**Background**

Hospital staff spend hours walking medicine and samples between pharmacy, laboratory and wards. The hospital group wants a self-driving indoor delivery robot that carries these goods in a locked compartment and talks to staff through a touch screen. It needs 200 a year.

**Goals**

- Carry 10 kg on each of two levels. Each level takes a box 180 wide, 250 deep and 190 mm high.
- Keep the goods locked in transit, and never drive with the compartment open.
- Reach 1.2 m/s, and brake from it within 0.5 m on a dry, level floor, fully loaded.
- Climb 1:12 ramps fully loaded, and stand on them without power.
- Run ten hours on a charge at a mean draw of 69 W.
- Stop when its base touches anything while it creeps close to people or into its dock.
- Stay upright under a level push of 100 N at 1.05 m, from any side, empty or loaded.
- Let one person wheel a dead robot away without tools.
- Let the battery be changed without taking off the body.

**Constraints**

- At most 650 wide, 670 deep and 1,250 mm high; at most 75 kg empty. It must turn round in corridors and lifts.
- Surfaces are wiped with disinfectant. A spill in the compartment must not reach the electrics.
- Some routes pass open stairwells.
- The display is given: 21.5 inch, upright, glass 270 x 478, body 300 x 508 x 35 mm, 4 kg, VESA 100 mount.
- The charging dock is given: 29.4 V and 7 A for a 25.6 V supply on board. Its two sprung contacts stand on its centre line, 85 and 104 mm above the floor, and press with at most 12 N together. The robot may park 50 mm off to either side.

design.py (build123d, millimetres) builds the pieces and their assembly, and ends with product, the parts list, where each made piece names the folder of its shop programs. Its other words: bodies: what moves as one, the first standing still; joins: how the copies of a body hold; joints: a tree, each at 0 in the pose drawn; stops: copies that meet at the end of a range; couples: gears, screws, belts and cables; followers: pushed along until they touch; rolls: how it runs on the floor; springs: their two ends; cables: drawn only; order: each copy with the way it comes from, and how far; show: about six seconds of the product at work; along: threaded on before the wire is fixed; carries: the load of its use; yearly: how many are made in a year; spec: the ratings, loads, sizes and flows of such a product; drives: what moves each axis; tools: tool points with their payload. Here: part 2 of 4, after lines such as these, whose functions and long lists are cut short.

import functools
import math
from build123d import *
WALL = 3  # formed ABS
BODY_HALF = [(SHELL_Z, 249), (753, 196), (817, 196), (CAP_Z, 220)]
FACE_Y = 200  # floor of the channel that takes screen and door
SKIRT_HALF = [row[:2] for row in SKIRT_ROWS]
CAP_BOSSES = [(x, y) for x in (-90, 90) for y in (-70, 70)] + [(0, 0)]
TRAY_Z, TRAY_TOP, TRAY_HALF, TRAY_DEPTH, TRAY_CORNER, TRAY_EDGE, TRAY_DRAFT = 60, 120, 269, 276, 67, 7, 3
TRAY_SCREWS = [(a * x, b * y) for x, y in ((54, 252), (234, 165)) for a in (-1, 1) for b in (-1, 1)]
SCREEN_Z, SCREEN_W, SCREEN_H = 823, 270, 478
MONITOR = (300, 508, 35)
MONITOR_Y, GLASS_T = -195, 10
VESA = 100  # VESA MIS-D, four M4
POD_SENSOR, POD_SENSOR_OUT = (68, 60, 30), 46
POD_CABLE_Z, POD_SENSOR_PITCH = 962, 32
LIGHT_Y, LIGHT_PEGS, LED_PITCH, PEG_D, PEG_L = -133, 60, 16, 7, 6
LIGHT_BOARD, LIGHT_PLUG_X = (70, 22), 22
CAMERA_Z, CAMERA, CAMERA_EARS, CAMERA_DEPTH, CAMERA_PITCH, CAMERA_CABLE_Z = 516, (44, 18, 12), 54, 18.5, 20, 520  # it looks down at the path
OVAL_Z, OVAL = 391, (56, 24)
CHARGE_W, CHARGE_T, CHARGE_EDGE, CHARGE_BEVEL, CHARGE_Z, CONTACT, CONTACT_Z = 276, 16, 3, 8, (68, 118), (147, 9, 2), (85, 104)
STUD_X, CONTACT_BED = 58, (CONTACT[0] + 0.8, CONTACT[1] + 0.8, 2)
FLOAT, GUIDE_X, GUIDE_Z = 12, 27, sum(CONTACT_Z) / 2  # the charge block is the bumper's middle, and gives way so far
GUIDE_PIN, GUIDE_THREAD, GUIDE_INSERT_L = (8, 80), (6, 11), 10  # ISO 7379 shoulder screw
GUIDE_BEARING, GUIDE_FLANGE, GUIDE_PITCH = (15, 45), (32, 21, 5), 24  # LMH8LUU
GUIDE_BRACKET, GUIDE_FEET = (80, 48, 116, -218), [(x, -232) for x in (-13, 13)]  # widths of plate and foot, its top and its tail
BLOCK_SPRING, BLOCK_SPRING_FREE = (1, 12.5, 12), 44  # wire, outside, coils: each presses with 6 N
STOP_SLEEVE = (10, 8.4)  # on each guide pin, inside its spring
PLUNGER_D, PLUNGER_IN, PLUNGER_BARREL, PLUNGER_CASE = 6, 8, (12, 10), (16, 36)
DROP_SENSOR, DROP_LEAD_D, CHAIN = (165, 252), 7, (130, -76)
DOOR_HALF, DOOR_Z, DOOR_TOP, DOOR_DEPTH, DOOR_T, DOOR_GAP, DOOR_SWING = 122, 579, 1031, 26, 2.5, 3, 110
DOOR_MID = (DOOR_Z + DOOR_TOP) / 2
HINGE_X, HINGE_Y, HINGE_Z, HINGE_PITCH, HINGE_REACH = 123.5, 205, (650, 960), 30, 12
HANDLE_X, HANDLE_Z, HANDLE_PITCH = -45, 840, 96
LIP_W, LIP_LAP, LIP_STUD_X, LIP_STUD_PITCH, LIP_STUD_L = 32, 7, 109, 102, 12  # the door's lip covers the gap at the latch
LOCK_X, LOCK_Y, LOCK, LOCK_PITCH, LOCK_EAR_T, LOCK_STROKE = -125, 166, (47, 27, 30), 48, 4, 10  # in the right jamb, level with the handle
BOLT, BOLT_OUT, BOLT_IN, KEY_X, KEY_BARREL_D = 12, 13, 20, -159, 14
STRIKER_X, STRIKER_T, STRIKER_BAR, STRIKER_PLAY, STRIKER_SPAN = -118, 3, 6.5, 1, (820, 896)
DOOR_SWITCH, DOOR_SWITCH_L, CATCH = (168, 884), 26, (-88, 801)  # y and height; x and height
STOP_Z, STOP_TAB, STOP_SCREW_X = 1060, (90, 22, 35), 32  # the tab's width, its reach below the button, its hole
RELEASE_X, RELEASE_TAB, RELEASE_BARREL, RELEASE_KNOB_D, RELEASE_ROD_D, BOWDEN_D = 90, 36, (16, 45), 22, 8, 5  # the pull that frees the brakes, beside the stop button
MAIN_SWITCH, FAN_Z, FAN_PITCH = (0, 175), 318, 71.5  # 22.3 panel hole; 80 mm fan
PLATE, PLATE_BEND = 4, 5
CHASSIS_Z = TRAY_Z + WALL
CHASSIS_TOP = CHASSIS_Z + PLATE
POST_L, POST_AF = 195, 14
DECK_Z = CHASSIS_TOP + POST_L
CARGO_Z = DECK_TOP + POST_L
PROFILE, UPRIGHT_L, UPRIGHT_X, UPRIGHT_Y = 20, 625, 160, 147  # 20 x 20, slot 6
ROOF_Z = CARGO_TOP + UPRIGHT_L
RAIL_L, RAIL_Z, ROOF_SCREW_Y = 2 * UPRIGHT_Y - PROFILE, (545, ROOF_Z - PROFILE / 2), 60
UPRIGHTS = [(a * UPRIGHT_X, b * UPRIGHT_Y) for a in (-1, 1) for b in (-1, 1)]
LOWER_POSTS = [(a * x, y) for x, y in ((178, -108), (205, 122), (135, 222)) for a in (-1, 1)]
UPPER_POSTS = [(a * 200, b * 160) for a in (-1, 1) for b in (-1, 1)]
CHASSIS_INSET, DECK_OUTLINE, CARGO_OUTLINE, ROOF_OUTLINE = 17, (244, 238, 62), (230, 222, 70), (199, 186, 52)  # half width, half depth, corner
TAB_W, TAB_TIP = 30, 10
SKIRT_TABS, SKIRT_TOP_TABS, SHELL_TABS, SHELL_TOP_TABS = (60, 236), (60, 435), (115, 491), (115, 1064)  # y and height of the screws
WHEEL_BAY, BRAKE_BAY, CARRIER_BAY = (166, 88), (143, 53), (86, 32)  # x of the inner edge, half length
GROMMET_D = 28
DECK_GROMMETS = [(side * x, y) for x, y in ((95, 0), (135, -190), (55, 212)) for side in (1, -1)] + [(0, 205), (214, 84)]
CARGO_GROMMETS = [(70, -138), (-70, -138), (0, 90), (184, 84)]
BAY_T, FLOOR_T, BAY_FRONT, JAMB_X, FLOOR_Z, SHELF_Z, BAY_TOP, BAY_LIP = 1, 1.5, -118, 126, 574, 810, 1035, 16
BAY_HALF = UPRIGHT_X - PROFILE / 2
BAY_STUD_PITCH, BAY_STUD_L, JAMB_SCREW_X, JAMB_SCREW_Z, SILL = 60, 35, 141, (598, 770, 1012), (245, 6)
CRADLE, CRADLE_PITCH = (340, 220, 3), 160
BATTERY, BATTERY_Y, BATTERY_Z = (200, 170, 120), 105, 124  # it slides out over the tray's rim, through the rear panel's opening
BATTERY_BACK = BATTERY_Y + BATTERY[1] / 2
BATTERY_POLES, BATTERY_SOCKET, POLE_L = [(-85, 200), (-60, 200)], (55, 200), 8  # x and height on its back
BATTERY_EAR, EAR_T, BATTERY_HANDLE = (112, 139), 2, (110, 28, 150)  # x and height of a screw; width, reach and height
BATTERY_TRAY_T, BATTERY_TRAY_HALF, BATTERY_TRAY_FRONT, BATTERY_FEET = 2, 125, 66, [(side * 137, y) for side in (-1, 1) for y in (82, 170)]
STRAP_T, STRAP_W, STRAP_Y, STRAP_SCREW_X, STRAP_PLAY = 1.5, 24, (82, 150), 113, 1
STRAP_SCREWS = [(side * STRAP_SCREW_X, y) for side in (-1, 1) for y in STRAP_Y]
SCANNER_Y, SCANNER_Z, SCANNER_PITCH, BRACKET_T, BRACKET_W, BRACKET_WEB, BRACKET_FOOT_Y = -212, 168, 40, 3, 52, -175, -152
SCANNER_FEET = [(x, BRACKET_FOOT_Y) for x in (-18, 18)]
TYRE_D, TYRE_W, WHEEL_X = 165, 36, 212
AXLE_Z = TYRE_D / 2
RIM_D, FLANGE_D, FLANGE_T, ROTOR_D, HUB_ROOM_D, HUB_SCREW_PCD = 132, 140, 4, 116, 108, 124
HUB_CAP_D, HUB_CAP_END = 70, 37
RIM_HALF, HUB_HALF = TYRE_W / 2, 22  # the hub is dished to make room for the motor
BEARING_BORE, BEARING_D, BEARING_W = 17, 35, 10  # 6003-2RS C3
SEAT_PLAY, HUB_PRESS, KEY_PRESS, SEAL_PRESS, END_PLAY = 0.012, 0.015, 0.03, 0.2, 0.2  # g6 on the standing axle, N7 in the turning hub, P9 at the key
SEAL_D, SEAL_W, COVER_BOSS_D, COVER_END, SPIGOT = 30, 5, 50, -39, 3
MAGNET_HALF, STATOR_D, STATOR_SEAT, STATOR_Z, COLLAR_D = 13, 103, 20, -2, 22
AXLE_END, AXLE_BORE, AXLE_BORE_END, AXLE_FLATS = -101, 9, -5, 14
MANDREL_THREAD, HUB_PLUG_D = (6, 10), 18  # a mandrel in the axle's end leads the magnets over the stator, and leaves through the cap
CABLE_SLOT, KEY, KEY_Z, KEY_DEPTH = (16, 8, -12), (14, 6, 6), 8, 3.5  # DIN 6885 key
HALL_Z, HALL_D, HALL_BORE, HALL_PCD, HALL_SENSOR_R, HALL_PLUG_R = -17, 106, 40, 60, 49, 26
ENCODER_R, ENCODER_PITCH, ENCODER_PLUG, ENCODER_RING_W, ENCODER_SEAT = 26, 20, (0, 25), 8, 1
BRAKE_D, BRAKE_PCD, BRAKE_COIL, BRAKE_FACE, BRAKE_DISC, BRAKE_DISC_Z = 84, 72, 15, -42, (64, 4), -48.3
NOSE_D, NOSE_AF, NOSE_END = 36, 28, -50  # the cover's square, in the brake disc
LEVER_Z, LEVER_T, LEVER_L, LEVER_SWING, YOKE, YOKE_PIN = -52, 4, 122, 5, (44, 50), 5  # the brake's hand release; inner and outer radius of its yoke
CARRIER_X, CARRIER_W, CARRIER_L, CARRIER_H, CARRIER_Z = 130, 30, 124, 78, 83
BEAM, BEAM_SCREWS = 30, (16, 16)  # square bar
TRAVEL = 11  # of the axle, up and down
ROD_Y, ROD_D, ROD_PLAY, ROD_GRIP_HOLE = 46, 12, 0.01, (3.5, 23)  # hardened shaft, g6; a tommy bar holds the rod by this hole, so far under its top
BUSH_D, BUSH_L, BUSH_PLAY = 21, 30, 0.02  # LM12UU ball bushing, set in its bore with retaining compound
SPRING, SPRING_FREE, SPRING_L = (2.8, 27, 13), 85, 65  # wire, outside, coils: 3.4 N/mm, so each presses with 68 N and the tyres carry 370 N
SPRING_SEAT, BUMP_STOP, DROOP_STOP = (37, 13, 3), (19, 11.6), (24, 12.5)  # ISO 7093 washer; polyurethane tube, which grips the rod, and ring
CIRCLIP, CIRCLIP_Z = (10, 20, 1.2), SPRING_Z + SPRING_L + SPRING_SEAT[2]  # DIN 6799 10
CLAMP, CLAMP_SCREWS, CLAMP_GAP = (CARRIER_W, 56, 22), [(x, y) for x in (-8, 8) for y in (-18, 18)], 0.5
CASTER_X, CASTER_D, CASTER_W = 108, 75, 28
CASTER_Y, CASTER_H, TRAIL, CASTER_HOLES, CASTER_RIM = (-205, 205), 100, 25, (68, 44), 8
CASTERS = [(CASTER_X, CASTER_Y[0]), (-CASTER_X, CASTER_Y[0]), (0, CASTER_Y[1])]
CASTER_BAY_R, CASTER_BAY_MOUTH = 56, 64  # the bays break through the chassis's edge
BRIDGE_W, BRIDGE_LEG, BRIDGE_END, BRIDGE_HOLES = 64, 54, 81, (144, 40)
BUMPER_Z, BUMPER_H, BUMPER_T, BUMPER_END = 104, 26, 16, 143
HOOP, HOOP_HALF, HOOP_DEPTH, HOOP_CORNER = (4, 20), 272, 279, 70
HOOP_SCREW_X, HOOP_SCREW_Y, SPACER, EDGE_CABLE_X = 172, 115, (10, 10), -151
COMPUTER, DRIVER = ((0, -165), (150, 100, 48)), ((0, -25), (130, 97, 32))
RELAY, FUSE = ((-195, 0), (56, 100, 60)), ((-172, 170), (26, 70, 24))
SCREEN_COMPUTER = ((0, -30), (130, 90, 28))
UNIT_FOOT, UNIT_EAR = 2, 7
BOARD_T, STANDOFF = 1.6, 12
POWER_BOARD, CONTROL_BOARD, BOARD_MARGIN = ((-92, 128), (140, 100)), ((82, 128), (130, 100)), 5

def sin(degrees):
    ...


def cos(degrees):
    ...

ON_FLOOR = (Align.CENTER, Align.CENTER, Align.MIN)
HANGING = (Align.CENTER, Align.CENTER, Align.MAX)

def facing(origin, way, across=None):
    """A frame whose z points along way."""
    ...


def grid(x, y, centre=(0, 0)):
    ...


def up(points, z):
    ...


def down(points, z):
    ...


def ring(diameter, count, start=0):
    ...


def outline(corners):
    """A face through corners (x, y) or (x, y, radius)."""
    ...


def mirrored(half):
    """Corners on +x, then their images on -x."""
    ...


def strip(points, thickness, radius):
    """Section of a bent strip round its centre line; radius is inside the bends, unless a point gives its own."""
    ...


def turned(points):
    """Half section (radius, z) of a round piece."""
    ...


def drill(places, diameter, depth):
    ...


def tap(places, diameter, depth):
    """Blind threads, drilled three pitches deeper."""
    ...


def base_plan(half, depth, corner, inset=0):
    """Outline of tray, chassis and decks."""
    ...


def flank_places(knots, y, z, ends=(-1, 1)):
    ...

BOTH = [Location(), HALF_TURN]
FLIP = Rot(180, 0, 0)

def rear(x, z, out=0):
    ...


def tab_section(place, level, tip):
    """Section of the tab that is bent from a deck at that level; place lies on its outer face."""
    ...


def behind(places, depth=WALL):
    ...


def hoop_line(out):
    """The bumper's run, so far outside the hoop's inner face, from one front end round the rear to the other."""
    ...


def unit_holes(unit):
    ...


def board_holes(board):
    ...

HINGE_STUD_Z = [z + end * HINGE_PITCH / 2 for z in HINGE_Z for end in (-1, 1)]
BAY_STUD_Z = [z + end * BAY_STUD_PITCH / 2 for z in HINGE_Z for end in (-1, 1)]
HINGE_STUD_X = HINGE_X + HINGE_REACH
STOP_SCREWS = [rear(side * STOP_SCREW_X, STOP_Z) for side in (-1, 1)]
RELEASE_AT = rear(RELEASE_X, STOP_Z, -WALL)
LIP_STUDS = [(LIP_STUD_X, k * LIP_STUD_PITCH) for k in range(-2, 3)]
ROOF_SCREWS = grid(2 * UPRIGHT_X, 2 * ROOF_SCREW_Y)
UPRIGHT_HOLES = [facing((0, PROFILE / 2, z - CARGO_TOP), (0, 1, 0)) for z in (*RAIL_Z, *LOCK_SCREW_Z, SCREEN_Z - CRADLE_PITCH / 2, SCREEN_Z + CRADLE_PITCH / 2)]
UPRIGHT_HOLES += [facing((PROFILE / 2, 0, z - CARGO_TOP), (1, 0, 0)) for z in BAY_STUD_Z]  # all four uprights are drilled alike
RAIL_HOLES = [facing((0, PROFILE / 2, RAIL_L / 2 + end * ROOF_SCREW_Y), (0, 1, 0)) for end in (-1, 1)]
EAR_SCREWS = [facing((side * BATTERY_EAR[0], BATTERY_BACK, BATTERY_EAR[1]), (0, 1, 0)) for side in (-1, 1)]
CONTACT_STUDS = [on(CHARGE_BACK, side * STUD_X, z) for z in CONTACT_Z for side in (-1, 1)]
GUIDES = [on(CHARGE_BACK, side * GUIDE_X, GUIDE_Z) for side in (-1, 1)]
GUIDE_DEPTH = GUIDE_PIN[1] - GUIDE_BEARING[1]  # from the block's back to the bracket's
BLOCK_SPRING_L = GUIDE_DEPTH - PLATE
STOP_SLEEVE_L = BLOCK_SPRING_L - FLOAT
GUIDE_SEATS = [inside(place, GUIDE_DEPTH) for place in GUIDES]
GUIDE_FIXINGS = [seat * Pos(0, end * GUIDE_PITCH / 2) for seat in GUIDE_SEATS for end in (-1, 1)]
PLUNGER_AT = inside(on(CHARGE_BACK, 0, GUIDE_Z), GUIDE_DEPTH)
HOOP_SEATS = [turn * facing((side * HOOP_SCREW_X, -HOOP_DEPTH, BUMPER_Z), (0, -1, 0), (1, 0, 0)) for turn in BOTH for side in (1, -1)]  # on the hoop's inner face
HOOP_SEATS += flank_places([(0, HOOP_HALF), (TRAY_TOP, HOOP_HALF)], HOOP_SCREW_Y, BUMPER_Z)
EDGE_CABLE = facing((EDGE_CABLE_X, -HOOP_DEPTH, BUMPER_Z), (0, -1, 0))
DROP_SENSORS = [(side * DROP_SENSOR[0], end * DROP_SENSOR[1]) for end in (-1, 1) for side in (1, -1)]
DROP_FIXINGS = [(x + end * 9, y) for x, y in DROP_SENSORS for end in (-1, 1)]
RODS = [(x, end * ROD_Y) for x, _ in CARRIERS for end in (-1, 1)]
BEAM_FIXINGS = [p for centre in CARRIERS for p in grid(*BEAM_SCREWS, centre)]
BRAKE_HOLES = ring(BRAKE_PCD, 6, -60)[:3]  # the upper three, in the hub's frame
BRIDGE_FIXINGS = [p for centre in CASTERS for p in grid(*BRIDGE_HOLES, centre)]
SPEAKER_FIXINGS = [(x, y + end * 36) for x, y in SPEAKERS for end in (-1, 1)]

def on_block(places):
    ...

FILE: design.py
def make_charge_block():
    low, high = CHARGE_Z
    with BuildPart() as part:
        extrude(Plane.YZ * outline([(low, 0), (high, 0), (high, CHARGE_T, CHARGE_EDGE), (low + CHARGE_BEVEL, CHARGE_T), (low, CHARGE_T - CHARGE_BEVEL)]), CHARGE_W / 2, both=True)
        with BuildSketch(Plane.XY.offset(CHARGE_T)), Locations(*((0, z) for z in CONTACT_Z)):
            RectangleRounded(*CONTACT_BED)
        extrude(amount=-CONTACT[2] / 2, mode=Mode.SUBTRACT)
        drill(on_block(CONTACT_STUDS), 4.5, CHARGE_T)
        drill(on_block(GUIDES), GUIDE_THREAD[0] + 1, GUIDE_THREAD[1] + 1)  # for inserts
    return part.part


def on_chassis(places):
    return [Pos(0, 0, -CHASSIS_TOP) * place for place in places]


def make_guide_bracket():
    """Carries the charge block's two bearings and its switch. Its foot lies at z = 0, between the front casters' bridges."""
    (plate, foot, top, tail), y = GUIDE_BRACKET, PLUNGER_AT.position.Y - PLATE / 2
    shoulder, top = PLATE + PLATE_BEND + 1, top - CHASSIS_TOP
    with BuildPart() as part:
        extrude(Plane.YZ * strip([(y, top), (y, PLATE / 2), (tail, PLATE / 2)], PLATE, PLATE_BEND), plate / 2, both=True)
        extrude(Plane.XZ * outline(mirrored([(foot / 2, 0), (foot / 2, shoulder), (plate / 2, shoulder, 3), (plate / 2, top, 3)])), TRAY_DEPTH, mode=Mode.INTERSECT)
        drill(on_chassis(GUIDE_SEATS), GUIDE_PIN[0] + 0.6, PLATE)
        drill(on_chassis([PLUNGER_AT]), PLUNGER_BARREL[0] + 0.3, PLATE)
        drill(on_chassis(GUIDE_FIXINGS), 3, PLATE)
        drill(GUIDE_FEET, 5, PLATE)
    return part.part


def coil(spring, length):
    wire, outside, _ = spring
    return tube(outside, outside - 2 * wire, length)


def make_block_spring():
    return coil(BLOCK_SPRING, BLOCK_SPRING_L)


def make_stop_sleeve():
    """Stops the charge block on the steel bracket, before the switch's plunger bottoms."""
    return tube(*STOP_SLEEVE, STOP_SLEEVE_L)


def make_contact():
    with BuildPart() as part:
        with BuildSketch():
            RectangleRounded(*CONTACT[:2], 1)
        extrude(amount=CONTACT[2])
        drill([(side * STUD_X, 0) for side in (-1, 1)], 3.99, CONTACT[2])  # reamed for self-clinching studs
    return part.part


def on_hoop(seats):
    return [Pos(0, 0, -BUMPER_Z) * seat * Pos(0, 0, HOOP[0]) for seat in seats]


def make_hoop():
    with BuildPart() as part:
        extrude(strip(hoop_line(HOOP[0] / 2), HOOP[0], 0), HOOP[1] / 2, both=True)
        with Locations(*on_hoop(HOOP_SEATS)):
            CounterSinkHole(2.75, 5.6, HOOP[0] + 1, 90)
        drill(on_hoop([EDGE_CABLE]), 5, HOOP[0] + 1)
    return part.part


def make_bumper_rubber():
    """A safety edge: its contact strip, which runs the whole length of the hollow, is left out"""
    line = hoop_line(HOOP[0])
    run = [e for e in outline([(*p[:2], p[2] + HOOP[0]) if len(p) > 2 else p for p in line]).edges() if abs(e.center().X) > 1 or e.center().Y > 0]
    with BuildPart() as part:
        with BuildSketch(Plane(origin=(*line[0], 0), x_dir=(0, -1, 0), z_dir=(-1, 0, 0))):
            add(outline([(0, -BUMPER_H / 2), (BUMPER_T, 2 - BUMPER_H / 2, 7), (BUMPER_T, BUMPER_H / 2 - 1, 7), (-HOOP[0], BUMPER_H / 2), (-HOOP[0], HOOP[1] / 2), (0, HOOP[1] / 2)]))
            add(outline([(3, -9, 1), (BUMPER_T - 3, -8, 4), (BUMPER_T - 3, 8, 4), (3, 9, 1)]), mode=Mode.SUBTRACT)
        sweep(path=Wire(run))
    return part.part


# ---------------------------------------------------------------- Frame
def deck_tabs(level, places, tip, thread=4):
    """Tabs of a deck that lies at z = 0, each tapped at its place."""
    with BuildPart() as tabs:
        for place in places:
            extrude(Pos(0, 0, -level) * tab_section(place, level, tip), TAB_W / 2, both=True)
        drill([Pos(0, 0, -level) * place for place in places], thread, PLATE + 1)
    return tabs.part


def make_chassis():
    with BuildPart() as part:
        extrude(base_plan(TRAY_HALF, TRAY_DEPTH, TRAY_CORNER, CHASSIS_INSET), PLATE)
        add(deck_tabs(CHASSIS_Z, behind(HOOP_SEATS, SPACER[1]), TAB_TIP, 5))
        with BuildSketch():
            half = [(300, -WHEEL_BAY[1]), (WHEEL_BAY[0], -WHEEL_BAY[1], 8), (WHEEL_BAY[0], -BRAKE_BAY[1], 3), (BRAKE_BAY[0], -BRAKE_BAY[1], 3),
                    (BRAKE_BAY[0], -CARRIER_BAY[1], 3), (CARRIER_BAY[0], -CARRIER_BAY[1], 5)]
            bay = outline([*half, *((c[0], -c[1], *c[2:]) for c in half[::-1])])
            add([turn * bay for turn in BOTH])
            with Locations(*CASTERS):
                Circle(CASTER_BAY_R)
            with Locations(*((x, y + math.copysign(CASTER_BAY_R, y)) for x, y in CASTERS)):
                Rectangle(CASTER_BAY_MOUTH, CASTER_BAY_R)
        extrude(amount=PLATE, mode=Mode.SUBTRACT)
        drill(LOWER_POSTS + RODS + BRIDGE_FIXINGS, 6.6, PLATE)
        drill(GUIDE_FEET, 5.5, PLATE)
        drill(DROP_SENSORS, DROP_LEAD_D, PLATE)
        drill(TRAY_SCREWS + BATTERY_FEET + SCANNER_FEET + unit_holes(FUSE) + [CHAIN], 4, PLATE)
        drill(DROP_FIXINGS, 3, PLATE)
    return part.part


def make_drive_deck():
    with BuildPart() as part:
        extrude(base_plan(*DECK_OUTLINE), PLATE)
        add(deck_tabs(DECK_Z, behind(flank_places(SKIRT_HALF, *SKIRT_TABS)), -TAB_TIP))
        drill(LOWER_POSTS + UPPER_POSTS + RODS, 6.6, PLATE)
        drill(DECK_GROMMETS, GROMMET_D, PLATE)
        drill(unit_holes(COMPUTER) + unit_holes(DRIVER) + unit_holes(RELAY), 4, PLATE)
        drill(board_holes(POWER_BOARD) + board_holes(CONTROL_BOARD), 4.2, PLATE)  # for self-clinching standoffs
    return part.part


def make_cargo_deck():
    with BuildPart() as part:
        extrude(base_plan(*CARGO_OUTLINE), PLATE)
        add(deck_tabs(CARGO_Z, behind(flank_places(SKIRT_HALF, *SKIRT_TOP_TABS)), -TAB_TIP))
        add(deck_tabs(CARGO_Z, behind(flank_places(BODY_HALF, *SHELL_TABS)), TAB_TIP))
        drill(UPPER_POSTS, 6.6, PLATE)
        drill(UPRIGHTS, 5.5, PLATE)
        drill(CARGO_GROMMETS, GROMMET_D, PLATE)
        drill(unit_holes(SCREEN_COMPUTER) + SPEAKER_FIXINGS, 4, PLATE)
    return part.part


def make_top_plate():
    """One rear tab backs the shell all round the stop button's nut; the other carries the brakes' release."""
    lower, (width, reach, hole) = Pos(0, 0, -ROOF_Z), STOP_TAB
    with BuildPart() as part:
        extrude(base_plan(*ROOF_OUTLINE), PLATE)
        add(deck_tabs(ROOF_Z, behind(flank_places(BODY_HALF, *SHELL_TOP_TABS)), -TAB_TIP))
        extrude(lower * tab_section(rear(0, STOP_Z, -WALL), ROOF_Z, -reach), width / 2, both=True)
        extrude(lower * tab_section(RELEASE_AT, ROOF_Z, -reach), RELEASE_TAB / 2, both=True)
        drill([lower * rear(0, STOP_Z, -WALL)], hole, PLATE)
        drill([lower * RELEASE_AT], RELEASE_BARREL[0] + 0.3, PLATE)
        drill([lower * place for place in behind(STOP_SCREWS)], 4, PLATE)
        drill(ROOF_SCREWS, 6.4, PLATE)  # for self-clinching nuts
        drill(CAP_BOSSES, 4.5, PLATE)
        drill(CARGO_GROMMETS[:1], GROMMET_D, PLATE)
    return part.part


def make_post():
    with BuildPart() as part:
        with BuildSketch():
            RegularPolygon(POST_AF / 2, 6, major_radius=False)
        extrude(amount=POST_L)
        tap([FLIP, Pos(0, 0, POST_L)], 6, 15)
    return part.part


def profile_section():
    """20 x 20 profile with four 6 mm slots and an M5 core."""
    half = PROFILE / 2
    side = [(half, -half, 1.5), (half, -3.1), (half - 1.8, -3.1), (half - 1.8, -5.5), (6.6, -5.5), (3.9, -2.8), (3.9, 2.8), (6.6, 5.5), (half - 1.8, 5.5), (half - 1.8, 3.1), (half, 3.1)]
    face = outline([(c[0] * cos(a) - c[1] * sin(a), c[0] * sin(a) + c[1] * cos(a), *c[2:]) for a in (0, 90, 180, 270) for c in side])
    return Face(face.outer_wire(), [Wire.make_circle(2.1)])


def make_upright():
    with BuildPart() as part:
        extrude(profile_section(), UPRIGHT_L, dir=(0, 0, 1))
        drill([FLIP], 5, 15)
        drill(UPRIGHT_HOLES, 5.5, PROFILE)
    return part.part


def make_rail():
    with BuildPart() as part:
        extrude(profile_section(), RAIL_L, dir=(0, 0, 1))
        drill([FLIP, Pos(0, 0, RAIL_L)], 5, 15)
        drill(RAIL_HOLES, 5.5, PROFILE)
    return part.part


def bay_side(side):
    """Its foot lies at z = 0. Self-clinching studs stand in the holes of 5, flush with its inner face; nuts in those of 5.4."""
    x, y = side * (BAY_HALF - BAY_T / 2), FACE_Y - WALL - BAY_T / 2
    on_wall = lambda along_wall, z: facing((x, along_wall, z - FLOOR_Z), (1, 0, 0), (0, 1, 0))
    on_jamb = lambda out, z: facing((side * out, y, z - FLOOR_Z), (0, 1, 0))
    with BuildPart() as part:
        extrude(strip([(x, -UPRIGHT_Y - 9), (x, y), (side * JAMB_X, y)], BAY_T, BAY_T), BAY_TOP - FLOOR_Z)
        drill([on_wall(-UPRIGHT_Y, z) for z in BAY_STUD_Z], 5, 2)
        drill([on_wall(UPRIGHT_Y, z) for z in BAY_STUD_Z], 5.5 if side > 0 else 5, 2)
        drill([on_jamb(JAMB_SCREW_X, z) for z in JAMB_SCREW_Z], 5.4, 2)
        if side > 0:
            drill([on_jamb(HINGE_STUD_X, z) for z in HINGE_STUD_Z], 4.5, 2)
        else:
            drill([on_wall(*DOOR_SWITCH)], 12.3, 2)
            with BuildSketch(Plane(on_wall(UPRIGHT_Y + PROFILE / 2 + LOCK[1] / 2, HANDLE_Z))):
                RectangleRounded(LOCK[1] + 1, LOCK[2] + 1, 1)
            extrude(amount=BAY_T, both=True, mode=Mode.SUBTRACT)
    return part.part


def make_left_bay_wall():
    return bay_side(1)


def make_right_bay_wall():
    return bay_side(-1)


def channel(width, depth, t):
    """Section with its face at y = 0 and two lips below."""
    return strip(mirrored([((width - t) / 2, -depth), ((width - t) / 2, -t / 2)]), t, t)


def pan(width, length, depth, t):
    """Its face lies at z = 0; its four lips hang below and are relieved at the corners."""
    with BuildPart() as part:
        extrude(Plane.XZ * channel(width, depth, t), length / 2 - 2 * t - 0.5, both=True)
        extrude(Plane.YZ * channel(length, depth, t), width / 2 - 2 * t - 0.5, both=True)
    return part.part


BAY_WIDTH = 2 * (BAY_HALF - BAY_T)


def make_bay_front():
    with BuildPart() as part:
        extrude(channel(BAY_WIDTH, BAY_LIP, BAY_T), BAY_TOP - FLOOR_Z, dir=(0, 0, 1))
    return part.part


BAY_PLAN = [(BAY_HALF, BAY_FRONT - 3, 1), (BAY_HALF, FACE_Y - WALL, 2)]


def make_bay_floor():
    """The walls stand on it. Its sill reaches through the shell, so that a spill leaves outside."""
    half, back = SILL[0] / 2, FACE_Y - WALL
    with BuildPart() as part:
        extrude(outline(mirrored([*BAY_PLAN, (half, back), (half, back + SILL[1], 3)])), FLOOR_T)
    return part.part


def make_bay_roof():
    with BuildPart() as part:
        extrude(outline(mirrored(BAY_PLAN)), BAY_T)
    return part.part


def make_shelf():
    end = FACE_Y - DOOR_DEPTH
    with BuildPart() as part:
        add(Pos(0, (BAY_FRONT + end) / 2) * pan(BAY_WIDTH, end - BAY_FRONT, BAY_LIP, BAY_T))
        drill([facing((CATCH[0], end, CATCH[1] - SHELF_Z), (0, 1, 0))], 5.4, BAY_T)  # for the catch's self-clinching nut
    return part.part


DOOR_HOLES = [(HINGE_REACH - HINGE_X, z - DOOR_MID) for z in HINGE_STUD_Z] + [(end * HANDLE_PITCH / 2 - HANDLE_X, HANDLE_Z - DOOR_MID) for end in (-1, 1)] + LIP_STUDS


def make_door():
    """Its face lies at z = 0, x and y as seen from behind."""
    with BuildPart() as part:
        add(pan(2 * DOOR_HALF, DOOR_TOP - DOOR_Z, DOOR_DEPTH, DOOR_T))
        drill(DOOR_HOLES, 4.5, DOOR_T)
    return part.part


def make_door_lip():
    """Lies on the door's face and shuts on the jamb, so that no card or blade has a straight way to the bolt."""
    with BuildPart() as part:
        with BuildSketch(), Locations((DOOR_HALF + DOOR_GAP + LIP_LAP - LIP_W / 2, 0)):
            RectangleRounded(LIP_W, DOOR_TOP - DOOR_Z, 4)
        extrude(amount=DOOR_T)
        drill(LIP_STUDS, 3.99, DOOR_T)  # reamed for self-clinching studs
    return part.part


def make_striker():
    """Its leg pushes the bolt back, catches it in a window and is the door switch's flag; its foot meets the magnet.
    Its back lies at y = 0, the handle's middle at z = 0."""
    t, back, far = STRIKER_T, FACE_Y - DOOR_T, HANDLE_X + HANDLE_PITCH / 2 + 10
    near, window = LOCK_Y - BOLT / 2 - STRIKER_PLAY - back, BOLT + 2 * STRIKER_PLAY
    low, high, foot = (z - HANDLE_Z for z in (*STRIKER_SPAN, CATCH[1] - 10))
    with BuildPart() as part:
        extrude(strip([(STRIKER_X + t / 2, near - STRIKER_BAR), (STRIKER_X + t / 2, -t / 2), (far, -t / 2)], t, t), high, both=True)
        side = [(STRIKER_X, low), (CATCH[0] - 12, low, 4), (CATCH[0] - 12, foot, 5), (CATCH[0] + 12, foot, 5), (far, -10, 5), (far, 10, 5), (CATCH[0] - 12, high, 5), (STRIKER_X, high)]
        extrude(Plane.XZ * outline(side), -near + STRIKER_BAR, mode=Mode.INTERSECT)
        with BuildSketch(Plane.YZ.offset(STRIKER_X)), Locations((near + window / 2, 0)):
            RectangleRounded(window, BOLT + 6, 1)
        extrude(amount=t, mode=Mode.SUBTRACT)
        drill([facing((HANDLE_X + end * HANDLE_PITCH / 2, 0, 0), (0, 1, 0)) for end in (-1, 1)], 4.5, t)
    return part.part


HINGE_BRACKET_CORNER = (BAY_HALF - BAY_T, FACE_Y - WALL - BAY_T)
BRACKET_STUDS = [facing((HINGE_BRACKET_CORNER[0], UPRIGHT_Y, end * BAY_STUD_PITCH / 2), (1, 0, 0)) for end in (-1, 1)]
BRACKET_HOLES = [facing((HINGE_STUD_X, HINGE_BRACKET_CORNER[1], end * HINGE_PITCH / 2), (0, 1, 0)) for end in (-1, 1)]


def make_hinge_bracket():
    """Carries a hinge from behind the jamb to the upright."""
    x, y = (size - PLATE / 2 for size in HINGE_BRACKET_CORNER)
    with BuildPart() as part:
        extrude(strip([(x, UPRIGHT_Y - 12), (x, y), (JAMB_X, y)], PLATE, PLATE_BEND), BAY_STUD_PITCH / 2 + 12, both=True)
        drill(BRACKET_STUDS, 5, PLATE)  # for self-clinching studs
        drill(BRACKET_HOLES, 4.5, PLATE)
    return part.part


def make_cradle():
    width, height, t = CRADLE
    with BuildPart() as part:
        with BuildSketch():
            RectangleRounded(width, height - 20, 4)
        extrude(amount=t)
        extrude(Plane.YZ * strip([(-height / 2, -18), (-height / 2, t / 2), (height / 2, t / 2), (height / 2, -18)], t, t), BAY_HALF - 6, both=True)
        drill(grid(VESA, VESA), 4.5, t)
        drill(grid(2 * UPRIGHT_X, CRADLE_PITCH), 5.5, t)
        drill([(0, 0)], 60, t)
    return part.part


def make_caster_bridge():
    top, foot = CASTER_H - CHASSIS_TOP + PLATE / 2, PLATE / 2
    with BuildPart() as part:
        extrude(Plane.XZ * strip(mirrored([(BRIDGE_END, foot), (BRIDGE_LEG, foot), (BRIDGE_LEG, top)]), PLATE, PLATE), BRIDGE_W / 2, both=True)
        drill(grid(*BRIDGE_HOLES), 6.6, PLATE)
        drill(up(grid(*CASTER_HOLES), top), 6.6, PLATE)
    return part.part


def make_scanner_bracket():
    top, foot = SCANNER_Z - CHASSIS_TOP - BRACKET_T / 2, BRACKET_T / 2
    with BuildPart() as part:
        extrude(Plane.YZ * strip([(SCANNER_Y - 26, top), (BRACKET_WEB, top), (BRACKET_WEB, foot), (BRACKET_FOOT_Y + 10, foot)], BRACKET_T, BRACKET_T), BRACKET_W / 2, both=True)
        drill(SCANNER_FEET, 4.5, BRACKET_T)
        drill(up(grid(SCANNER_PITCH, SCANNER_PITCH, (0, SCANNER_Y)), top), 3.4, BRACKET_T)
    return part.part


def make_battery_tray():
    """A hat over the rear caster, its top at z = 0; two tabs stand up behind it for the battery's ears."""
    t, x, foot = BATTERY_TRAY_T, BATTERY_TRAY_HALF, CHASSIS_TOP - BATTERY_Z + BATTERY_TRAY_T / 2
    hat = strip(mirrored([(BATTERY_FEET[-1][0] + 8, foot), (x, foot), (x, -t / 2)]), t, t)
    tab = strip([(BATTERY_BACK - 20, -t / 2), (BATTERY_BACK - t / 2, -t / 2), (BATTERY_BACK - t / 2, BATTERY_EAR[1] - BATTERY_Z + 8)], t, t)
    with BuildPart() as part:
        extrude(Plane.XZ.offset(-BATTERY_TRAY_FRONT) * hat, BATTERY_BACK - 3 * t - BATTERY_TRAY_FRONT, dir=(0, 1, 0))
        for side in (-1, 1):
            extrude(Plane.YZ.offset(side * BATTERY_EAR[0]) * tab, 8, both=True)
        drill(up(BATTERY_FEET, foot), 4.5, t)
        drill(up(STRAP_SCREWS, 0) + [Pos(0, 0, -BATTERY_Z) * place for place in EAR_SCREWS], 5.4, t)  # for self-clinching nuts
    return part.part


def make_battery_strap():
    """The battery slides through two of them."""
    t, x = STRAP_T, BATTERY[0] / 2 + STRAP_PLAY + STRAP_T / 2
    with BuildPart() as part:
        extrude(Plane.XZ * strip(mirrored([(STRAP_SCREW_X + 7, t / 2), (x, t / 2), (x, BATTERY[2] + STRAP_PLAY + t / 2)]), t, t), STRAP_W / 2, both=True)
        drill([(side * STRAP_SCREW_X, 0) for side in (-1, 1)], 4.5, t)
    return part.part


# ---------------------------------------------------------------- Wheel drive: z runs outward from the tyre's middle, x is up
AXLE_FLAT_Z = CARRIER_X - WHEEL_X
BRAKE_BACK = AXLE_FLAT_Z + CARRIER_W / 2

BEARING_END = HUB_HALF + BEARING_W


def axle_profile():
    seat, stator, collar, stub = (BEARING_BORE - SEAT_PLAY) / 2, STATOR_SEAT / 2 - 0.015, COLLAR_D / 2, BEARING_BORE / 2 - 0.1
    return [(seat - 0.5, BEARING_END), (seat, BEARING_END - 0.5), (seat, HUB_HALF), (stator - 0.5, HUB_HALF), (stator, HUB_HALF - 0.5), (stator, STATOR_Z),
            (collar, STATOR_Z), (collar, -HUB_HALF), (seat, -HUB_HALF), (seat, COVER_END), (stub, COVER_END - 1), (stub, AXLE_END + 1), (stub - 0.6, AXLE_END)]


def make_axle():
    with BuildPart() as part:
        revolve(turned([(0, BEARING_END), *axle_profile(), (AXLE_BORE / 2, AXLE_END), (AXLE_BORE / 2, AXLE_BORE_END), (0, AXLE_BORE_END + 1.6)]))
        with Locations(*((side * (AXLE_FLATS / 2 + 2), 0, AXLE_FLAT_Z) for side in (-1, 1))):
            Box(4, 20, CARRIER_W + 0.2, mode=Mode.SUBTRACT)
        with BuildSketch(Plane.YZ), Locations((0, CABLE_SLOT[2])):
            SlotOverall(*CABLE_SLOT[:2], rotation=90)
        extrude(amount=COLLAR_D, mode=Mode.SUBTRACT)
        with BuildSketch(Plane.YZ.offset(STATOR_SEAT / 2 - KEY_DEPTH)), Locations((0, KEY_Z)):
            SlotOverall(KEY[0], KEY[1] - KEY_PRESS, rotation=90)
        extrude(amount=KEY[2], mode=Mode.SUBTRACT)
        tap([Pos(0, 0, BEARING_END)], *MANDREL_THREAD)
    return part.part


def drum_outside():
    rim, flange, cap, lip, wall = RIM_D / 2, FLANGE_D / 2, HUB_CAP_D / 2, RIM_HALF + FLANGE_T, HUB_HALF + FLANGE_T
    return [(rim - 1, -RIM_HALF), (rim, 1 - RIM_HALF), (rim, RIM_HALF), (flange, RIM_HALF), (flange, lip - 1), (flange - 1, lip), (HUB_ROOM_D / 2, wall), (cap + 6, wall), (cap, HUB_CAP_END)]


def drum_inside():
    rotor, room, seat, relief = ROTOR_D / 2, HUB_ROOM_D / 2, (BEARING_D - HUB_PRESS) / 2, SEAL_D / 2
    pilot, floor = ENCODER_R + ENCODER_RING_W / 2 + 0.025, HUB_HALF + ENCODER_SEAT
    return [(rotor + 0.5, -RIM_HALF), (rotor, 0.5 - RIM_HALF), (rotor, MAGNET_HALF), (room, MAGNET_HALF), (room, HUB_HALF), (pilot, HUB_HALF), (pilot, floor), (seat + 0.5, floor),
            (seat, floor + 0.5), (seat, BEARING_END), (relief, BEARING_END), (relief, BEARING_END + 2)]


def make_drum():
    with BuildPart() as part:
        revolve(turned([*drum_outside(), (HUB_PLUG_D / 2, HUB_CAP_END), (HUB_PLUG_D / 2, BEARING_END + 2), *drum_inside()[::-1]]))
        tap(down(ring(HUB_SCREW_PCD, 6), -RIM_HALF), 4, 10)
    return part.part


def cover_outside():
    flange, boss, rotor, lip, back = FLANGE_D / 2, COVER_BOSS_D / 2, ROTOR_D / 2, -RIM_HALF - FLANGE_T, -HUB_HALF - FLANGE_T
    return [(NOSE_D / 2 - 0.5, NOSE_END), (NOSE_D / 2, NOSE_END + 0.5), (NOSE_D / 2, COVER_END), (boss - 1, COVER_END), (boss, COVER_END + 1),
            (boss, back), (HUB_ROOM_D / 2, back), (rotor, lip), (flange - 1, lip), (flange, lip + 1), (flange, -RIM_HALF),
            (rotor - 0.05, -RIM_HALF), (rotor - 0.05, SPIGOT - RIM_HALF - 0.5), (rotor - 0.5, SPIGOT - RIM_HALF)]


def cover_inside():
    room, seat, seal, lip = HUB_ROOM_D / 2, (BEARING_D - HUB_PRESS) / 2, SEAL_D / 2, BEARING_BORE / 2 + 2.5
    floor = -BEARING_END - END_PLAY
    return [(room + 1, SPIGOT - RIM_HALF), (room + 1, 2 - HUB_HALF), (room - 1, -HUB_HALF), (seat + 0.5, -HUB_HALF), (seat, -HUB_HALF - 0.5), (seat, floor),
            (seal + 0.3, floor), (seal, floor - 0.5), (seal, COVER_END + 1.5), (lip, COVER_END + 1.5), (lip, NOSE_END)]


def make_hub_cover():
    with BuildPart() as part:
        revolve(turned(cover_outside() + cover_inside()))
        with BuildSketch(Plane.XY.offset(COVER_END)):
            Circle(NOSE_D)
            Rectangle(NOSE_AF, NOSE_AF, mode=Mode.SUBTRACT)
        extrude(amount=NOSE_END - COVER_END, mode=Mode.SUBTRACT)
        drill(up(ring(HUB_SCREW_PCD, 6), -RIM_HALF - FLANGE_T), 4.5, FLANGE_T)
    return part.part


def carrier_side():
    """y and z."""
    return outline(mirrored([(CARRIER_L / 2, 0, 2), (CARRIER_L / 2, CARRIER_H, 2)]))


CARRIER_HOLES = [(y, AXLE_Z + z - CARRIER_Z) for z, y in BRAKE_HOLES]
CARRIER_BORES = [(0, end * ROD_Y) for end in (-1, 1)]
BEAM_THREAD = 17


def make_carrier():
    """Holds axle and brake, and slides on two rods. Its underside lies at z = 0, over the axle."""
    with BuildPart() as part:
        extrude(Plane.YZ * carrier_side(), CARRIER_W / 2, both=True)
        Box(CARRIER_W, BEARING_BORE, AXLE_Z + AXLE_FLATS / 2 - CARRIER_Z, align=ON_FLOOR, mode=Mode.SUBTRACT)
        with Locations(*down(CARRIER_BORES, 0), *up(CARRIER_BORES, CARRIER_H)):
            CounterSinkHole(BUSH_D / 2, BUSH_D / 2 + 0.4, CARRIER_H, 90)
        drill([facing((0, *hole), (1, 0, 0)) for hole in CARRIER_HOLES], 4.5, CARRIER_W)
        tap(down(CLAMP_SCREWS, 0), 6, 14)
        tap(up(grid(*BEAM_SCREWS), CARRIER_H), 6, BEAM_THREAD)
    return part.part


def make_axle_clamp():
    """Its top lies at z = 0."""
    with BuildPart() as part:
        with BuildSketch():
            RectangleRounded(*CLAMP[:2], 5)
        extrude(amount=-CLAMP[2])
        Box(CLAMP[0], BEARING_BORE, CARRIER_Z - CLAMP_GAP - AXLE_Z + AXLE_FLATS / 2, align=HANGING, mode=Mode.SUBTRACT)
        drill(CLAMP_SCREWS, 6.6, CLAMP[2])
    return part.part


BEAM_L = 2 * CARRIER_X + CARRIER_W


def make_axle_beam():
    """Ties both carriers into one axle, so that the tower leans on the drive wheels' whole track and not on its springs."""
    with BuildPart() as part:
        Box(BEAM_L, BEAM, BEAM, align=ON_FLOOR)
        drill(BEAM_FIXINGS, 6.6, BEAM)
    return part.part


ROD_GROOVE = (CIRCLIP_Z - CHASSIS_TOP, CIRCLIP[2] + 0.05)
ROD_GRIP = facing((ROD_D / 2, 0, POST_L - ROD_GRIP_HOLE[1]), (1, 0, 0))


def make_guide_rod():
    """Stands between chassis and deck like a post; its clip takes the spring's thrust."""
    with BuildPart() as part:
        Cylinder((ROD_D - ROD_PLAY) / 2, POST_L, align=ON_FLOOR)
        chamfer(part.edges().filter_by(GeomType.CIRCLE), 0.5)
        add(Pos(0, 0, ROD_GROOVE[0]) * tube(ROD_D + 1, CIRCLIP[0], ROD_GROOVE[1]), mode=Mode.SUBTRACT)
        tap([FLIP, Pos(0, 0, POST_L)], 6, 15)
        drill([ROD_GRIP], ROD_GRIP_HOLE[0], ROD_D)
    return part.part


def make_spring():
    return coil(SPRING, SPRING_L)


def tube(outer, inner, length):
    with BuildPart() as part:
        Cylinder(outer / 2, length, align=ON_FLOOR)
        Hole(inner / 2, length)
    return part.part


# ---------------------------------------------------------------- Circuit boards
def board(size, holes, hole_d=3.2):
    with BuildPart() as part:
        with BuildSketch():
            RectangleRounded(*size, 2)
        extrude(amount=BOARD_T)
        drill(holes, hole_d, BOARD_T)
    return part.part


def make_power_board():
    return board(POWER_BOARD[1], board_holes(((0, 0), POWER_BOARD[1])))


def make_control_board():
    return board(CONTROL_BOARD[1], board_holes(((0, 0), CONTROL_BOARD[1])))


def make_light_board():
    return board(LIGHT_BOARD, [(end * LIGHT_PEGS / 2, 0) for end in (-1, 1)], 2.7)


def make_hall_board():
    with BuildPart() as part:
        add(tube(HALL_D, HALL_BORE, BOARD_T))
        drill(ring(HALL_PCD, 3, 60), 3.2, BOARD_T)
    return part.part


# ---------------------------------------------------------------- Bought units
def make_tyre():
    rim, top = RIM_D / 2, TYRE_D / 2
    tread = [p for z in (-5, 5) for p in ((top, z - 1), (top - 1.5, z - 1), (top - 1.5, z + 1), (top, z + 1))]
    with BuildPart() as part:
        revolve(turned([(rim, -RIM_HALF), (top - 2, -RIM_HALF, 7), (top, -9), *tread, (top, 9), (top - 2, RIM_HALF, 7), (rim, RIM_HALF)]))
    return part.part


def make_magnet_ring():  # steel back ring with twenty magnets
    with BuildPart() as part:
        with BuildSketch():
            Circle(ROTOR_D / 2 - 0.03)
            Circle(STATOR_D / 2 + 0.6, mode=Mode.SUBTRACT)
            with PolarLocations(STATOR_D / 2, 20):
                Rectangle(6, 2.5, mode=Mode.SUBTRACT)
        extrude(amount=MAGNET_HALF, both=True)
    return part.part


def make_stator():  # eighteen teeth on a keyed spider
    with BuildPart() as part:
        with BuildSketch():
            Circle(STATOR_D / 2)
            with PolarLocations(STATOR_D / 2 - 6, 18, 10):
                Rectangle(14, 2.5, mode=Mode.SUBTRACT)
            Circle(34, mode=Mode.SUBTRACT)
        extrude(amount=MAGNET_HALF - 1, both=True)
        with PolarLocations(43.5, 18):  # coils
            Box(9, 10, 2 * MAGNET_HALF + 3)
        with Locations((0, 0, 3)):
            Cylinder(35, 5, align=ON_FLOOR)
        with Locations((0, 0, STATOR_Z)):
            Cylinder(16, 18, align=ON_FLOOR)
        with Locations(*up(ring(HALL_PCD, 3, 60), HALL_Z)):
            Cylinder(3.5, 4 - HALL_Z, align=ON_FLOOR)
        Hole(STATOR_SEAT / 2, 20)
        with Locations((STATOR_SEAT / 2, 0)):
            Box(5.6, KEY[1], 40, mode=Mode.SUBTRACT)
        drill([(0, -25), (0, 25)], 12, 9)
        drill(up(ring(HALL_PCD, 3, 60), HALL_Z), 3, 7)
        drill(up([(ENCODER_R, end * ENCODER_PITCH / 2) for end in (-1, 1)], 8), 3, 6)
    return part.part


def make_key():
    with BuildPart() as part:
        with BuildSketch():
            SlotOverall(*KEY[:2])
        extrude(amount=KEY[2])
    return part.part


def make_axle_grommet():
    bore = AXLE_BORE / 2
    with BuildPart() as part:
        revolve(turned([(bore - 0.5, 6), (bore - 0.5, -1.5, 1), (bore + 2, -1.5), (bore + 2, 0), (bore - 0.03, 0), (bore - 0.03, 6)]))
    return part.part


def make_slot_grommet():
    with BuildPart() as part:
        with BuildSketch():
            SlotOverall(CABLE_SLOT[0] - 0.06, CABLE_SLOT[1] - 0.06)
            SlotOverall(CABLE_SLOT[0] - 1, CABLE_SLOT[1] - 1, mode=Mode.SUBTRACT)
        extrude(amount=7)
    return part.part


def make_encoder_head():
    with BuildPart() as part:
        Box(10, ENCODER_PITCH + 8, 2, align=ON_FLOOR)
        Box(10, 12, 11.3 + ENCODER_SEAT, align=ON_FLOOR)
        drill([(0, end * ENCODER_PITCH / 2) for end in (-1, 1)], 3.2, 2)
    return part.part


def make_encoder_ring():
    return tube(2 * ENCODER_R + ENCODER_RING_W, 2 * ENCODER_R - ENCODER_RING_W, 2)


def make_bearing_inner():
    return tube(22.8, BEARING_BORE, BEARING_W)


def make_bearing_outer():
    return tube(BEARING_D, 22.9, BEARING_W)


def make_shaft_seal():
    lip, outer = BEARING_BORE / 2 - SEAT_PLAY, (SEAL_D + SEAL_PRESS) / 2
    with BuildPart() as part:
        revolve(turned([(lip + 1, 0), (outer, 0), (outer, SEAL_W), (outer - 1.5, SEAL_W), (outer - 1.5, 1.5), (lip + 2, 1.5), (lip + 1.5, 4), (lip, 4), (lip, 3)]))
    return part.part


def make_hub_plug():
    seat = HUB_PLUG_D / 2 + 0.3
    with BuildPart() as part:
        revolve(turned([(0, 1), (seat + 1, 1), (seat + 2, 0), (seat, 0), (seat, -3), (seat - 0.8, -4), (seat - 1.5, -4), (seat - 1.5, 0), (0, 0)]))
    return part.part


def make_brake_body():
    """Coil, armature and counter plate as one solid"""
    rim, slot, low, high = BRAKE_D / 2, BRAKE_DISC[0] / 2 + 1.5, BRAKE_DISC_Z - 0.1, BRAKE_DISC_Z + BRAKE_DISC[1] + 0.1
    bore, room, coil = BEARING_BORE / 2 + 3.5, NOSE_D / 2 + 3, BRAKE_BACK + BRAKE_COIL
    with BuildPart() as part:
        revolve(turned([(bore, BRAKE_BACK), (rim, BRAKE_BACK), (rim, BRAKE_FACE), (room, BRAKE_FACE), (room, high), (slot, high), (slot, low), (room, low), (room, coil), (bore, coil)]))
        with Locations(*(facing((0, side * (rim - 2), LEVER_Z), (0, side, 0)) for side in (-1, 1))):
            Cylinder(YOKE_PIN / 2, YOKE[1] - rim + 2, align=ON_FLOOR)
        drill(up(BRAKE_HOLES, BRAKE_BACK), 4, 12)
    return part.part


def make_brake_lever():
    """A yoke that draws the armature off the disc when its tip is pulled inward. Round its pins' axis y."""
    inner, outer = YOKE
    with BuildPart() as part:
        with BuildSketch():
            Circle(outer)
            Rectangle(outer, 2 * outer, align=(Align.MAX, Align.CENTER), mode=Mode.SUBTRACT)
            SlotCenterPoint((LEVER_L / 2 + 8, 0), (LEVER_L, 0), 14)
            Circle(inner, mode=Mode.SUBTRACT)
        extrude(amount=LEVER_T / 2, both=True)
        eyes = [facing((0, side * (inner - 1), 0), (0, side, 0)) for side in (-1, 1)]
        with Locations(*eyes):
            Cylinder(YOKE_PIN, outer - inner + 2, align=ON_FLOOR)
        drill(eyes, YOKE_PIN + 0.1, outer)
        drill([(LEVER_L, 0)], 2.5, LEVER_T)
    return part.part


def make_brake_disc():
    with BuildPart() as part:
        with BuildSketch():
            Circle(BRAKE_DISC[0] / 2)
            Rectangle(NOSE_AF + 0.1, NOSE_AF + 0.1, mode=Mode.SUBTRACT)
        extrude(amount=BRAKE_DISC[1])
    return part.part


def make_bush():
    """It rolls on the rod, so that the axle follows the floor under the load of one tyre too; its balls and seals are left out"""
    with BuildPart() as part:
        Cylinder((BUSH_D - BUSH_PLAY) / 2, BUSH_L, align=HANGING)
        Hole(ROD_D / 2, BUSH_L)
        chamfer(part.edges().filter_by(GeomType.CIRCLE), 0.3)
    return part.part


def make_bump_stop():  # it guides the spring too
    return tube(*BUMP_STOP, SPRING_L - TRAVEL)


def make_droop_stop():
    return tube(*DROOP_STOP, CARRIER_Z - TRAVEL - CHASSIS_TOP)


def make_guide_bearing():
    """Its flange stands on z = 0."""
    (d, length), (across, flats, t) = GUIDE_BEARING, GUIDE_FLANGE
    with BuildPart() as part:
        with BuildSketch():
            Circle(across / 2)
            Rectangle(flats, across, mode=Mode.INTERSECT)
        extrude(amount=t)
        Cylinder(d / 2, length, align=ON_FLOOR)
        Hole(GUIDE_PIN[0] / 2, length)
        drill([(0, end * GUIDE_PITCH / 2) for end in (-1, 1)], 3.4, t)
    return part.part


def make_caster_plate():
    """The caster's parts hang from z = 0, round the swivel axis."""
    with BuildPart() as part:
        with BuildSketch():
            RectangleRounded(CASTER_HOLES[0] + 2 * CASTER_RIM, CASTER_HOLES[1] + 2 * CASTER_RIM, 6)
        extrude(amount=-3)
        Cylinder(24, 8, align=HANGING)
        Cylinder(6, 17, align=HANGING)
        with Locations((0, 0, -15)):
            Cylinder(10, 2, align=HANGING)
        drill(grid(*CASTER_HOLES), 6.6, 3)
    return part.part


CASTER_AXLE = (0, TRAIL, CASTER_D / 2 - CASTER_H)


def make_caster_fork():
    axle, gap = facing(CASTER_AXLE, (1, 0, 0)), CASTER_W / 2 + 3
    with BuildPart() as part:
        with Locations((0, 0, -8.05)):
            Cylinder(25, 6.9, align=HANGING)
        cheek = outline([(-17, -12), (17, -12), (TRAIL + 16, CASTER_AXLE[2] - 10, 9), (TRAIL - 10, CASTER_AXLE[2] - 10, 9)])
        for side in (-1, 1):
            extrude(Plane.YZ.offset(side * (gap + 1.25)) * cheek, 1.25, both=True)
        with Locations(axle):
            Cylinder(4, 2 * gap + 18)
        for side in (-1, 1):  # bolt head and nut
            with BuildSketch(Plane(axle).offset(side * (gap + 5))):
                RegularPolygon(6.5, 6, major_radius=False)
            extrude(amount=2.5, both=True)
        Hole(6.05, 16)
    return part.part


def make_caster_wheel():
    top, half = CASTER_D / 2, CASTER_W / 2
    side = [(4.05, half + 2.9), (10, half + 2.9), (10, half - 3), (top - 12, half - 3), (top - 10, half), (top, half, 7)]
    with BuildPart() as part:
        revolve(turned([*side, *((c[0], -c[1], *c[2:]) for c in side[::-1])]))
    return part.part


def make_chain():  # its links are loose and drag on the floor; one solid
    with BuildPart() as part:
        Cylinder(5, 1, align=HANGING)
        with Locations((0, -8, 0)):
            Box(4, 10, 1, align=HANGING)
        Hole(2.15, 2)
        for k in range(6):
            with BuildSketch(Plane(origin=(0, -11, -6.7 - 10 * k), x_dir=(k % 2, 1 - k % 2, 0), z_dir=(1 - k % 2, k % 2, 0))):
                SlotOverall(12.6, 7, rotation=90)
                SlotOverall(9, 3.4, rotation=90, mode=Mode.SUBTRACT)
            extrude(amount=0.9, both=True)
    return part.part


def make_battery():
    """Ears, handle, poles and data socket are on its back."""
    back, (width, reach, level) = BATTERY[1] / 2, BATTERY_HANDLE
    on_back = lambda x, z: facing((x, back, z - BATTERY_Z), (0, 1, 0), (1, 0, 0))
    with BuildPart() as part:
        Box(*BATTERY, align=ON_FLOOR)
        fillet(part.edges(), 3)
        with BuildSketch(Plane(on_back(0, BATTERY_EAR[1]))):
            RectangleRounded(2 * BATTERY_EAR[0] + 18, 22, 3)
        extrude(amount=EAR_T)
        drill([on_back(side * BATTERY_EAR[0], BATTERY_EAR[1]) for side in (-1, 1)], 4.5, EAR_T)
        extrude(Plane.XY.offset(level - BATTERY_Z) * strip(mirrored([(width / 2, back), (width / 2, back + reach)]), 6, 6), 6, both=True)
        with Locations(*(on_back(*pole) for pole in BATTERY_POLES)):
            Cylinder(9, POLE_L, align=ON_FLOOR)
        with Locations(on_back(*BATTERY_SOCKET)):
            Box(14, 10, POLE_L, align=ON_FLOOR)
    return part.part


def cased(unit, fins=0):
    """A case on a foot plate with screw holes; its top has so many cooling grooves."""
    length, width, height = unit[1]
    ears = 4 * UNIT_EAR
    with BuildPart() as part:
        Box(length, width, height, align=ON_FLOOR)
        fillet(part.edges().filter_by(Axis.Z), 3)
        Box(length + ears * (length > width), width + ears * (length < width), UNIT_FOOT, align=ON_FLOOR)
        if fins:
            with Locations((0, 0, height)), GridLocations(8, 0, fins, 1):
                Box(4, width - 40, 10, mode=Mode.SUBTRACT)
        drill(unit_holes(((0, 0), unit[1])), 4.5, UNIT_FOOT)
    return part.part


PORT_H = 5


def with_ports(unit, ports, fins=0):
    """The same, with its keyed sockets as blocks on top"""
    with BuildPart() as part:
        add(cased(unit, fins))
        with Locations(*up(ports.values(), unit[1][2])):
            Box(13, 10, PORT_H, align=ON_FLOOR)
    return part.part


COMPUTER_PORTS = dict(scanner=(60, -40), camera=(40, -40), left_pod=(20, -40), right_pod=(-20, -40), supply=(-55, 40), link=(-20, 40), control=(0, 40))
DRIVER_PORTS = dict(left_motor=(54, 38), left_sense=(36, 38), right_motor=(-54, 38), right_sense=(-36, 38), supply=(-50, -38), halt=(-25, -38), control=(0, -38), ready=(25, -38))
RELAY_PORTS = dict(supply=(14, 40), control=(14, 24), right_brake=(14, 8), ready=(14, -8), halt=(14, -24), out=(14, -40),
                   release=(-14, 40), stop=(-14, 24), left_brake=(-14, 0), bumper=(-14, -24), edge=(-14, -40))
FUSE_PORTS = dict(battery=(0, -24), out=(0, 24))
SCREEN_PORTS = dict(screen=(-50, -35), antenna=(50, -35), link=(-20, -35), front_microphone=(20, -35), rear_microphone=(-25, 35), supply=(0, 35), left_speaker=(50, 35), right_speaker=(-50, 35))


def make_computer():
    return with_ports(COMPUTER, COMPUTER_PORTS, 15)


def make_driver():
    return with_ports(DRIVER, DRIVER_PORTS, 13)


def make_relay():
    return with_ports(RELAY, RELAY_PORTS)


def make_fuse_holder():
    return with_ports(FUSE, FUSE_PORTS)


def make_screen_computer():
    return with_ports(SCREEN_COMPUTER, SCREEN_PORTS, 13)


def make_monitor():
    with BuildPart() as part:
        Box(*MONITOR, align=HANGING)
        fillet(part.edges().filter_by(Axis.Z), 4)
        drill(up(grid(VESA, VESA), -MONITOR[2]), 4, 10)
    return part.part


def make_touch_glass():
    with BuildPart() as part:
        with BuildSketch():
            RectangleRounded(SCREEN_W, SCREEN_H, 2)
        extrude(amount=GLASS_T)
    return part.part


def make_scanner():
    with BuildPart() as part:
        Box(50, 50, 34, align=ON_FLOOR)
        fillet(part.edges().filter_by(Axis.Z), 3)
        revolve(turned([(0, 34), (22, 34), (20, 60), (23, 60), (23, 70, 3), (0, 70)]))
        drill(grid(SCANNER_PITCH, SCANNER_PITCH), 3, 7)
    return part.part


def make_camera():
    with BuildPart() as part:
        Box(*CAMERA, align=ON_FLOOR)
        Box(CAMERA_EARS + 7, 8, 2, align=ON_FLOOR)
        with Locations(*((x, 0, CAMERA[2]) for x in (-14, 0, 14))):
            Cylinder(4, 1, align=ON_FLOOR)
        drill([(side * CAMERA_EARS / 2, 0) for side in (-1, 1)], 2.5, 2)
    return part.part


def make_pod_sensor():
    """Hangs from its mounting face."""
    with BuildPart() as part:
        Box(*POD_SENSOR, align=HANGING)
        fillet(part.edges().filter_by(Axis.X), 2)
        with Locations(*down([(end * POD_SENSOR_PITCH / 2, 0) for end in (-1, 1)], -POD_SENSOR[2])):
            CounterBoreHole(1.25, 3.5, POD_SENSOR[2] - 2, POD_SENSOR[2])
    return part.part


def make_dock_receiver():
    with BuildPart() as part:
        with BuildSketch():
            RectangleRounded(OVAL[0] + 24, OVAL[1] + 2, 3)
        extrude(amount=12)
    return part.part


def make_drop_sensor():
    with BuildPart() as part:
        with BuildSketch():
            RectangleRounded(26, 14, 3)
        extrude(amount=2)
        Box(11, 14, 6, align=ON_FLOOR)
        Cylinder(3.2, 9, align=HANGING)  # its lead leaves through this spigot
        drill([(end * 9, 0) for end in (-1, 1)], 3.3, 2)
    return part.part


def make_microphone():
    with BuildPart() as part:
        Cylinder(6, 6, align=ON_FLOOR)
    return part.part


def barrel(d, length, flange, height):
    """A panel fitting: its flange stands on z = 0, its threaded barrel hangs below."""
    with BuildPart() as part:
        revolve(turned([(0, -length), (d / 2 - 0.5, -length), (d / 2, 0.5 - length), (d / 2, 0), (flange / 2, 0), (flange / 2, height / 2), (flange / 2 - 1, height), (0, height)]))
    return part.part


def make_sonar():
    return barrel(16, 20, 20, 1.5)


def make_power_button():
    with BuildPart() as part:
        add(barrel(19, 26, 22, 2))
        with Locations((0, 0, 1)):
            add(tube(16, 14, 2), mode=Mode.SUBTRACT)
    return part.part


def make_main_switch():
    with BuildPart() as part:
        add(barrel(22, 38, 32, 6))
        with Locations((0, 0, 6)):
            Box(7, 28, 9, align=ON_FLOOR)
    return part.part


def make_bumper_switch():
    """Its case stands on z = 0, its threaded barrel hangs below."""
    with BuildPart() as part:
        add(barrel(*PLUNGER_BARREL, *PLUNGER_CASE))
        drill([FLIP * Pos(0, 0, PLUNGER_BARREL[1])], PLUNGER_D + 0.1, PLUNGER_IN + FLOAT + 1)
    return part.part


def make_plunger():
    with BuildPart() as part:
        revolve(turned([(0, -GUIDE_DEPTH), (PLUNGER_D / 2, -GUIDE_DEPTH, 1.5), (PLUNGER_D / 2, PLUNGER_IN - PLUNGER_BARREL[1]), (0, PLUNGER_IN - PLUNGER_BARREL[1])]))
    return part.part


def make_release_body():
    with BuildPart() as part:
        add(barrel(*RELEASE_BARREL, RELEASE_KNOB_D - 1, 5))
        Hole(RELEASE_ROD_D / 2 + 0.05, RELEASE_BARREL[1] - 5)
        Hole(BOWDEN_D / 2, RELEASE_BARREL[1])
    return part.part


def make_release_knob():
    """The button in its face undoes the lock."""
    rod, knob, foot = RELEASE_ROD_D / 2, RELEASE_KNOB_D / 2, 5 - RELEASE_BARREL[1]
    with BuildPart() as part:
        revolve(turned([(0, foot), (rod, foot), (rod, 19), (knob, 22, 1), (knob, 30, 3), (rod, 30), (rod, 33, 1), (0, 33)]))
    return part.part


def make_stop_body():
    return barrel(22, 36, 44, 4)


def make_stop_head():
    with BuildPart() as part:
        revolve(turned([(0, 4), (10, 4), (10, 14), (20, 16, 1), (20, 25, 6), (0, 26)]))
    return part.part


def make_fan():  # frame and impeller as one solid
    with BuildPart() as part:
        with BuildSketch():
            RectangleRounded(80, 80, 4)
            Circle(38, mode=Mode.SUBTRACT)
        extrude(amount=25)
        Cylinder(16, 25, align=ON_FLOOR)
        with Locations((0, 0, 22)), PolarLocations(26, 4, 45):
            Box(26, 3, 3, align=ON_FLOOR)
        with Locations((0, 0, 11)), PolarLocations(25, 7):
            Box(22, 15, 1.2, rotation=(45, 0, 0))
        drill(grid(FAN_PITCH, FAN_PITCH), 4.4, 25)
    return part.part
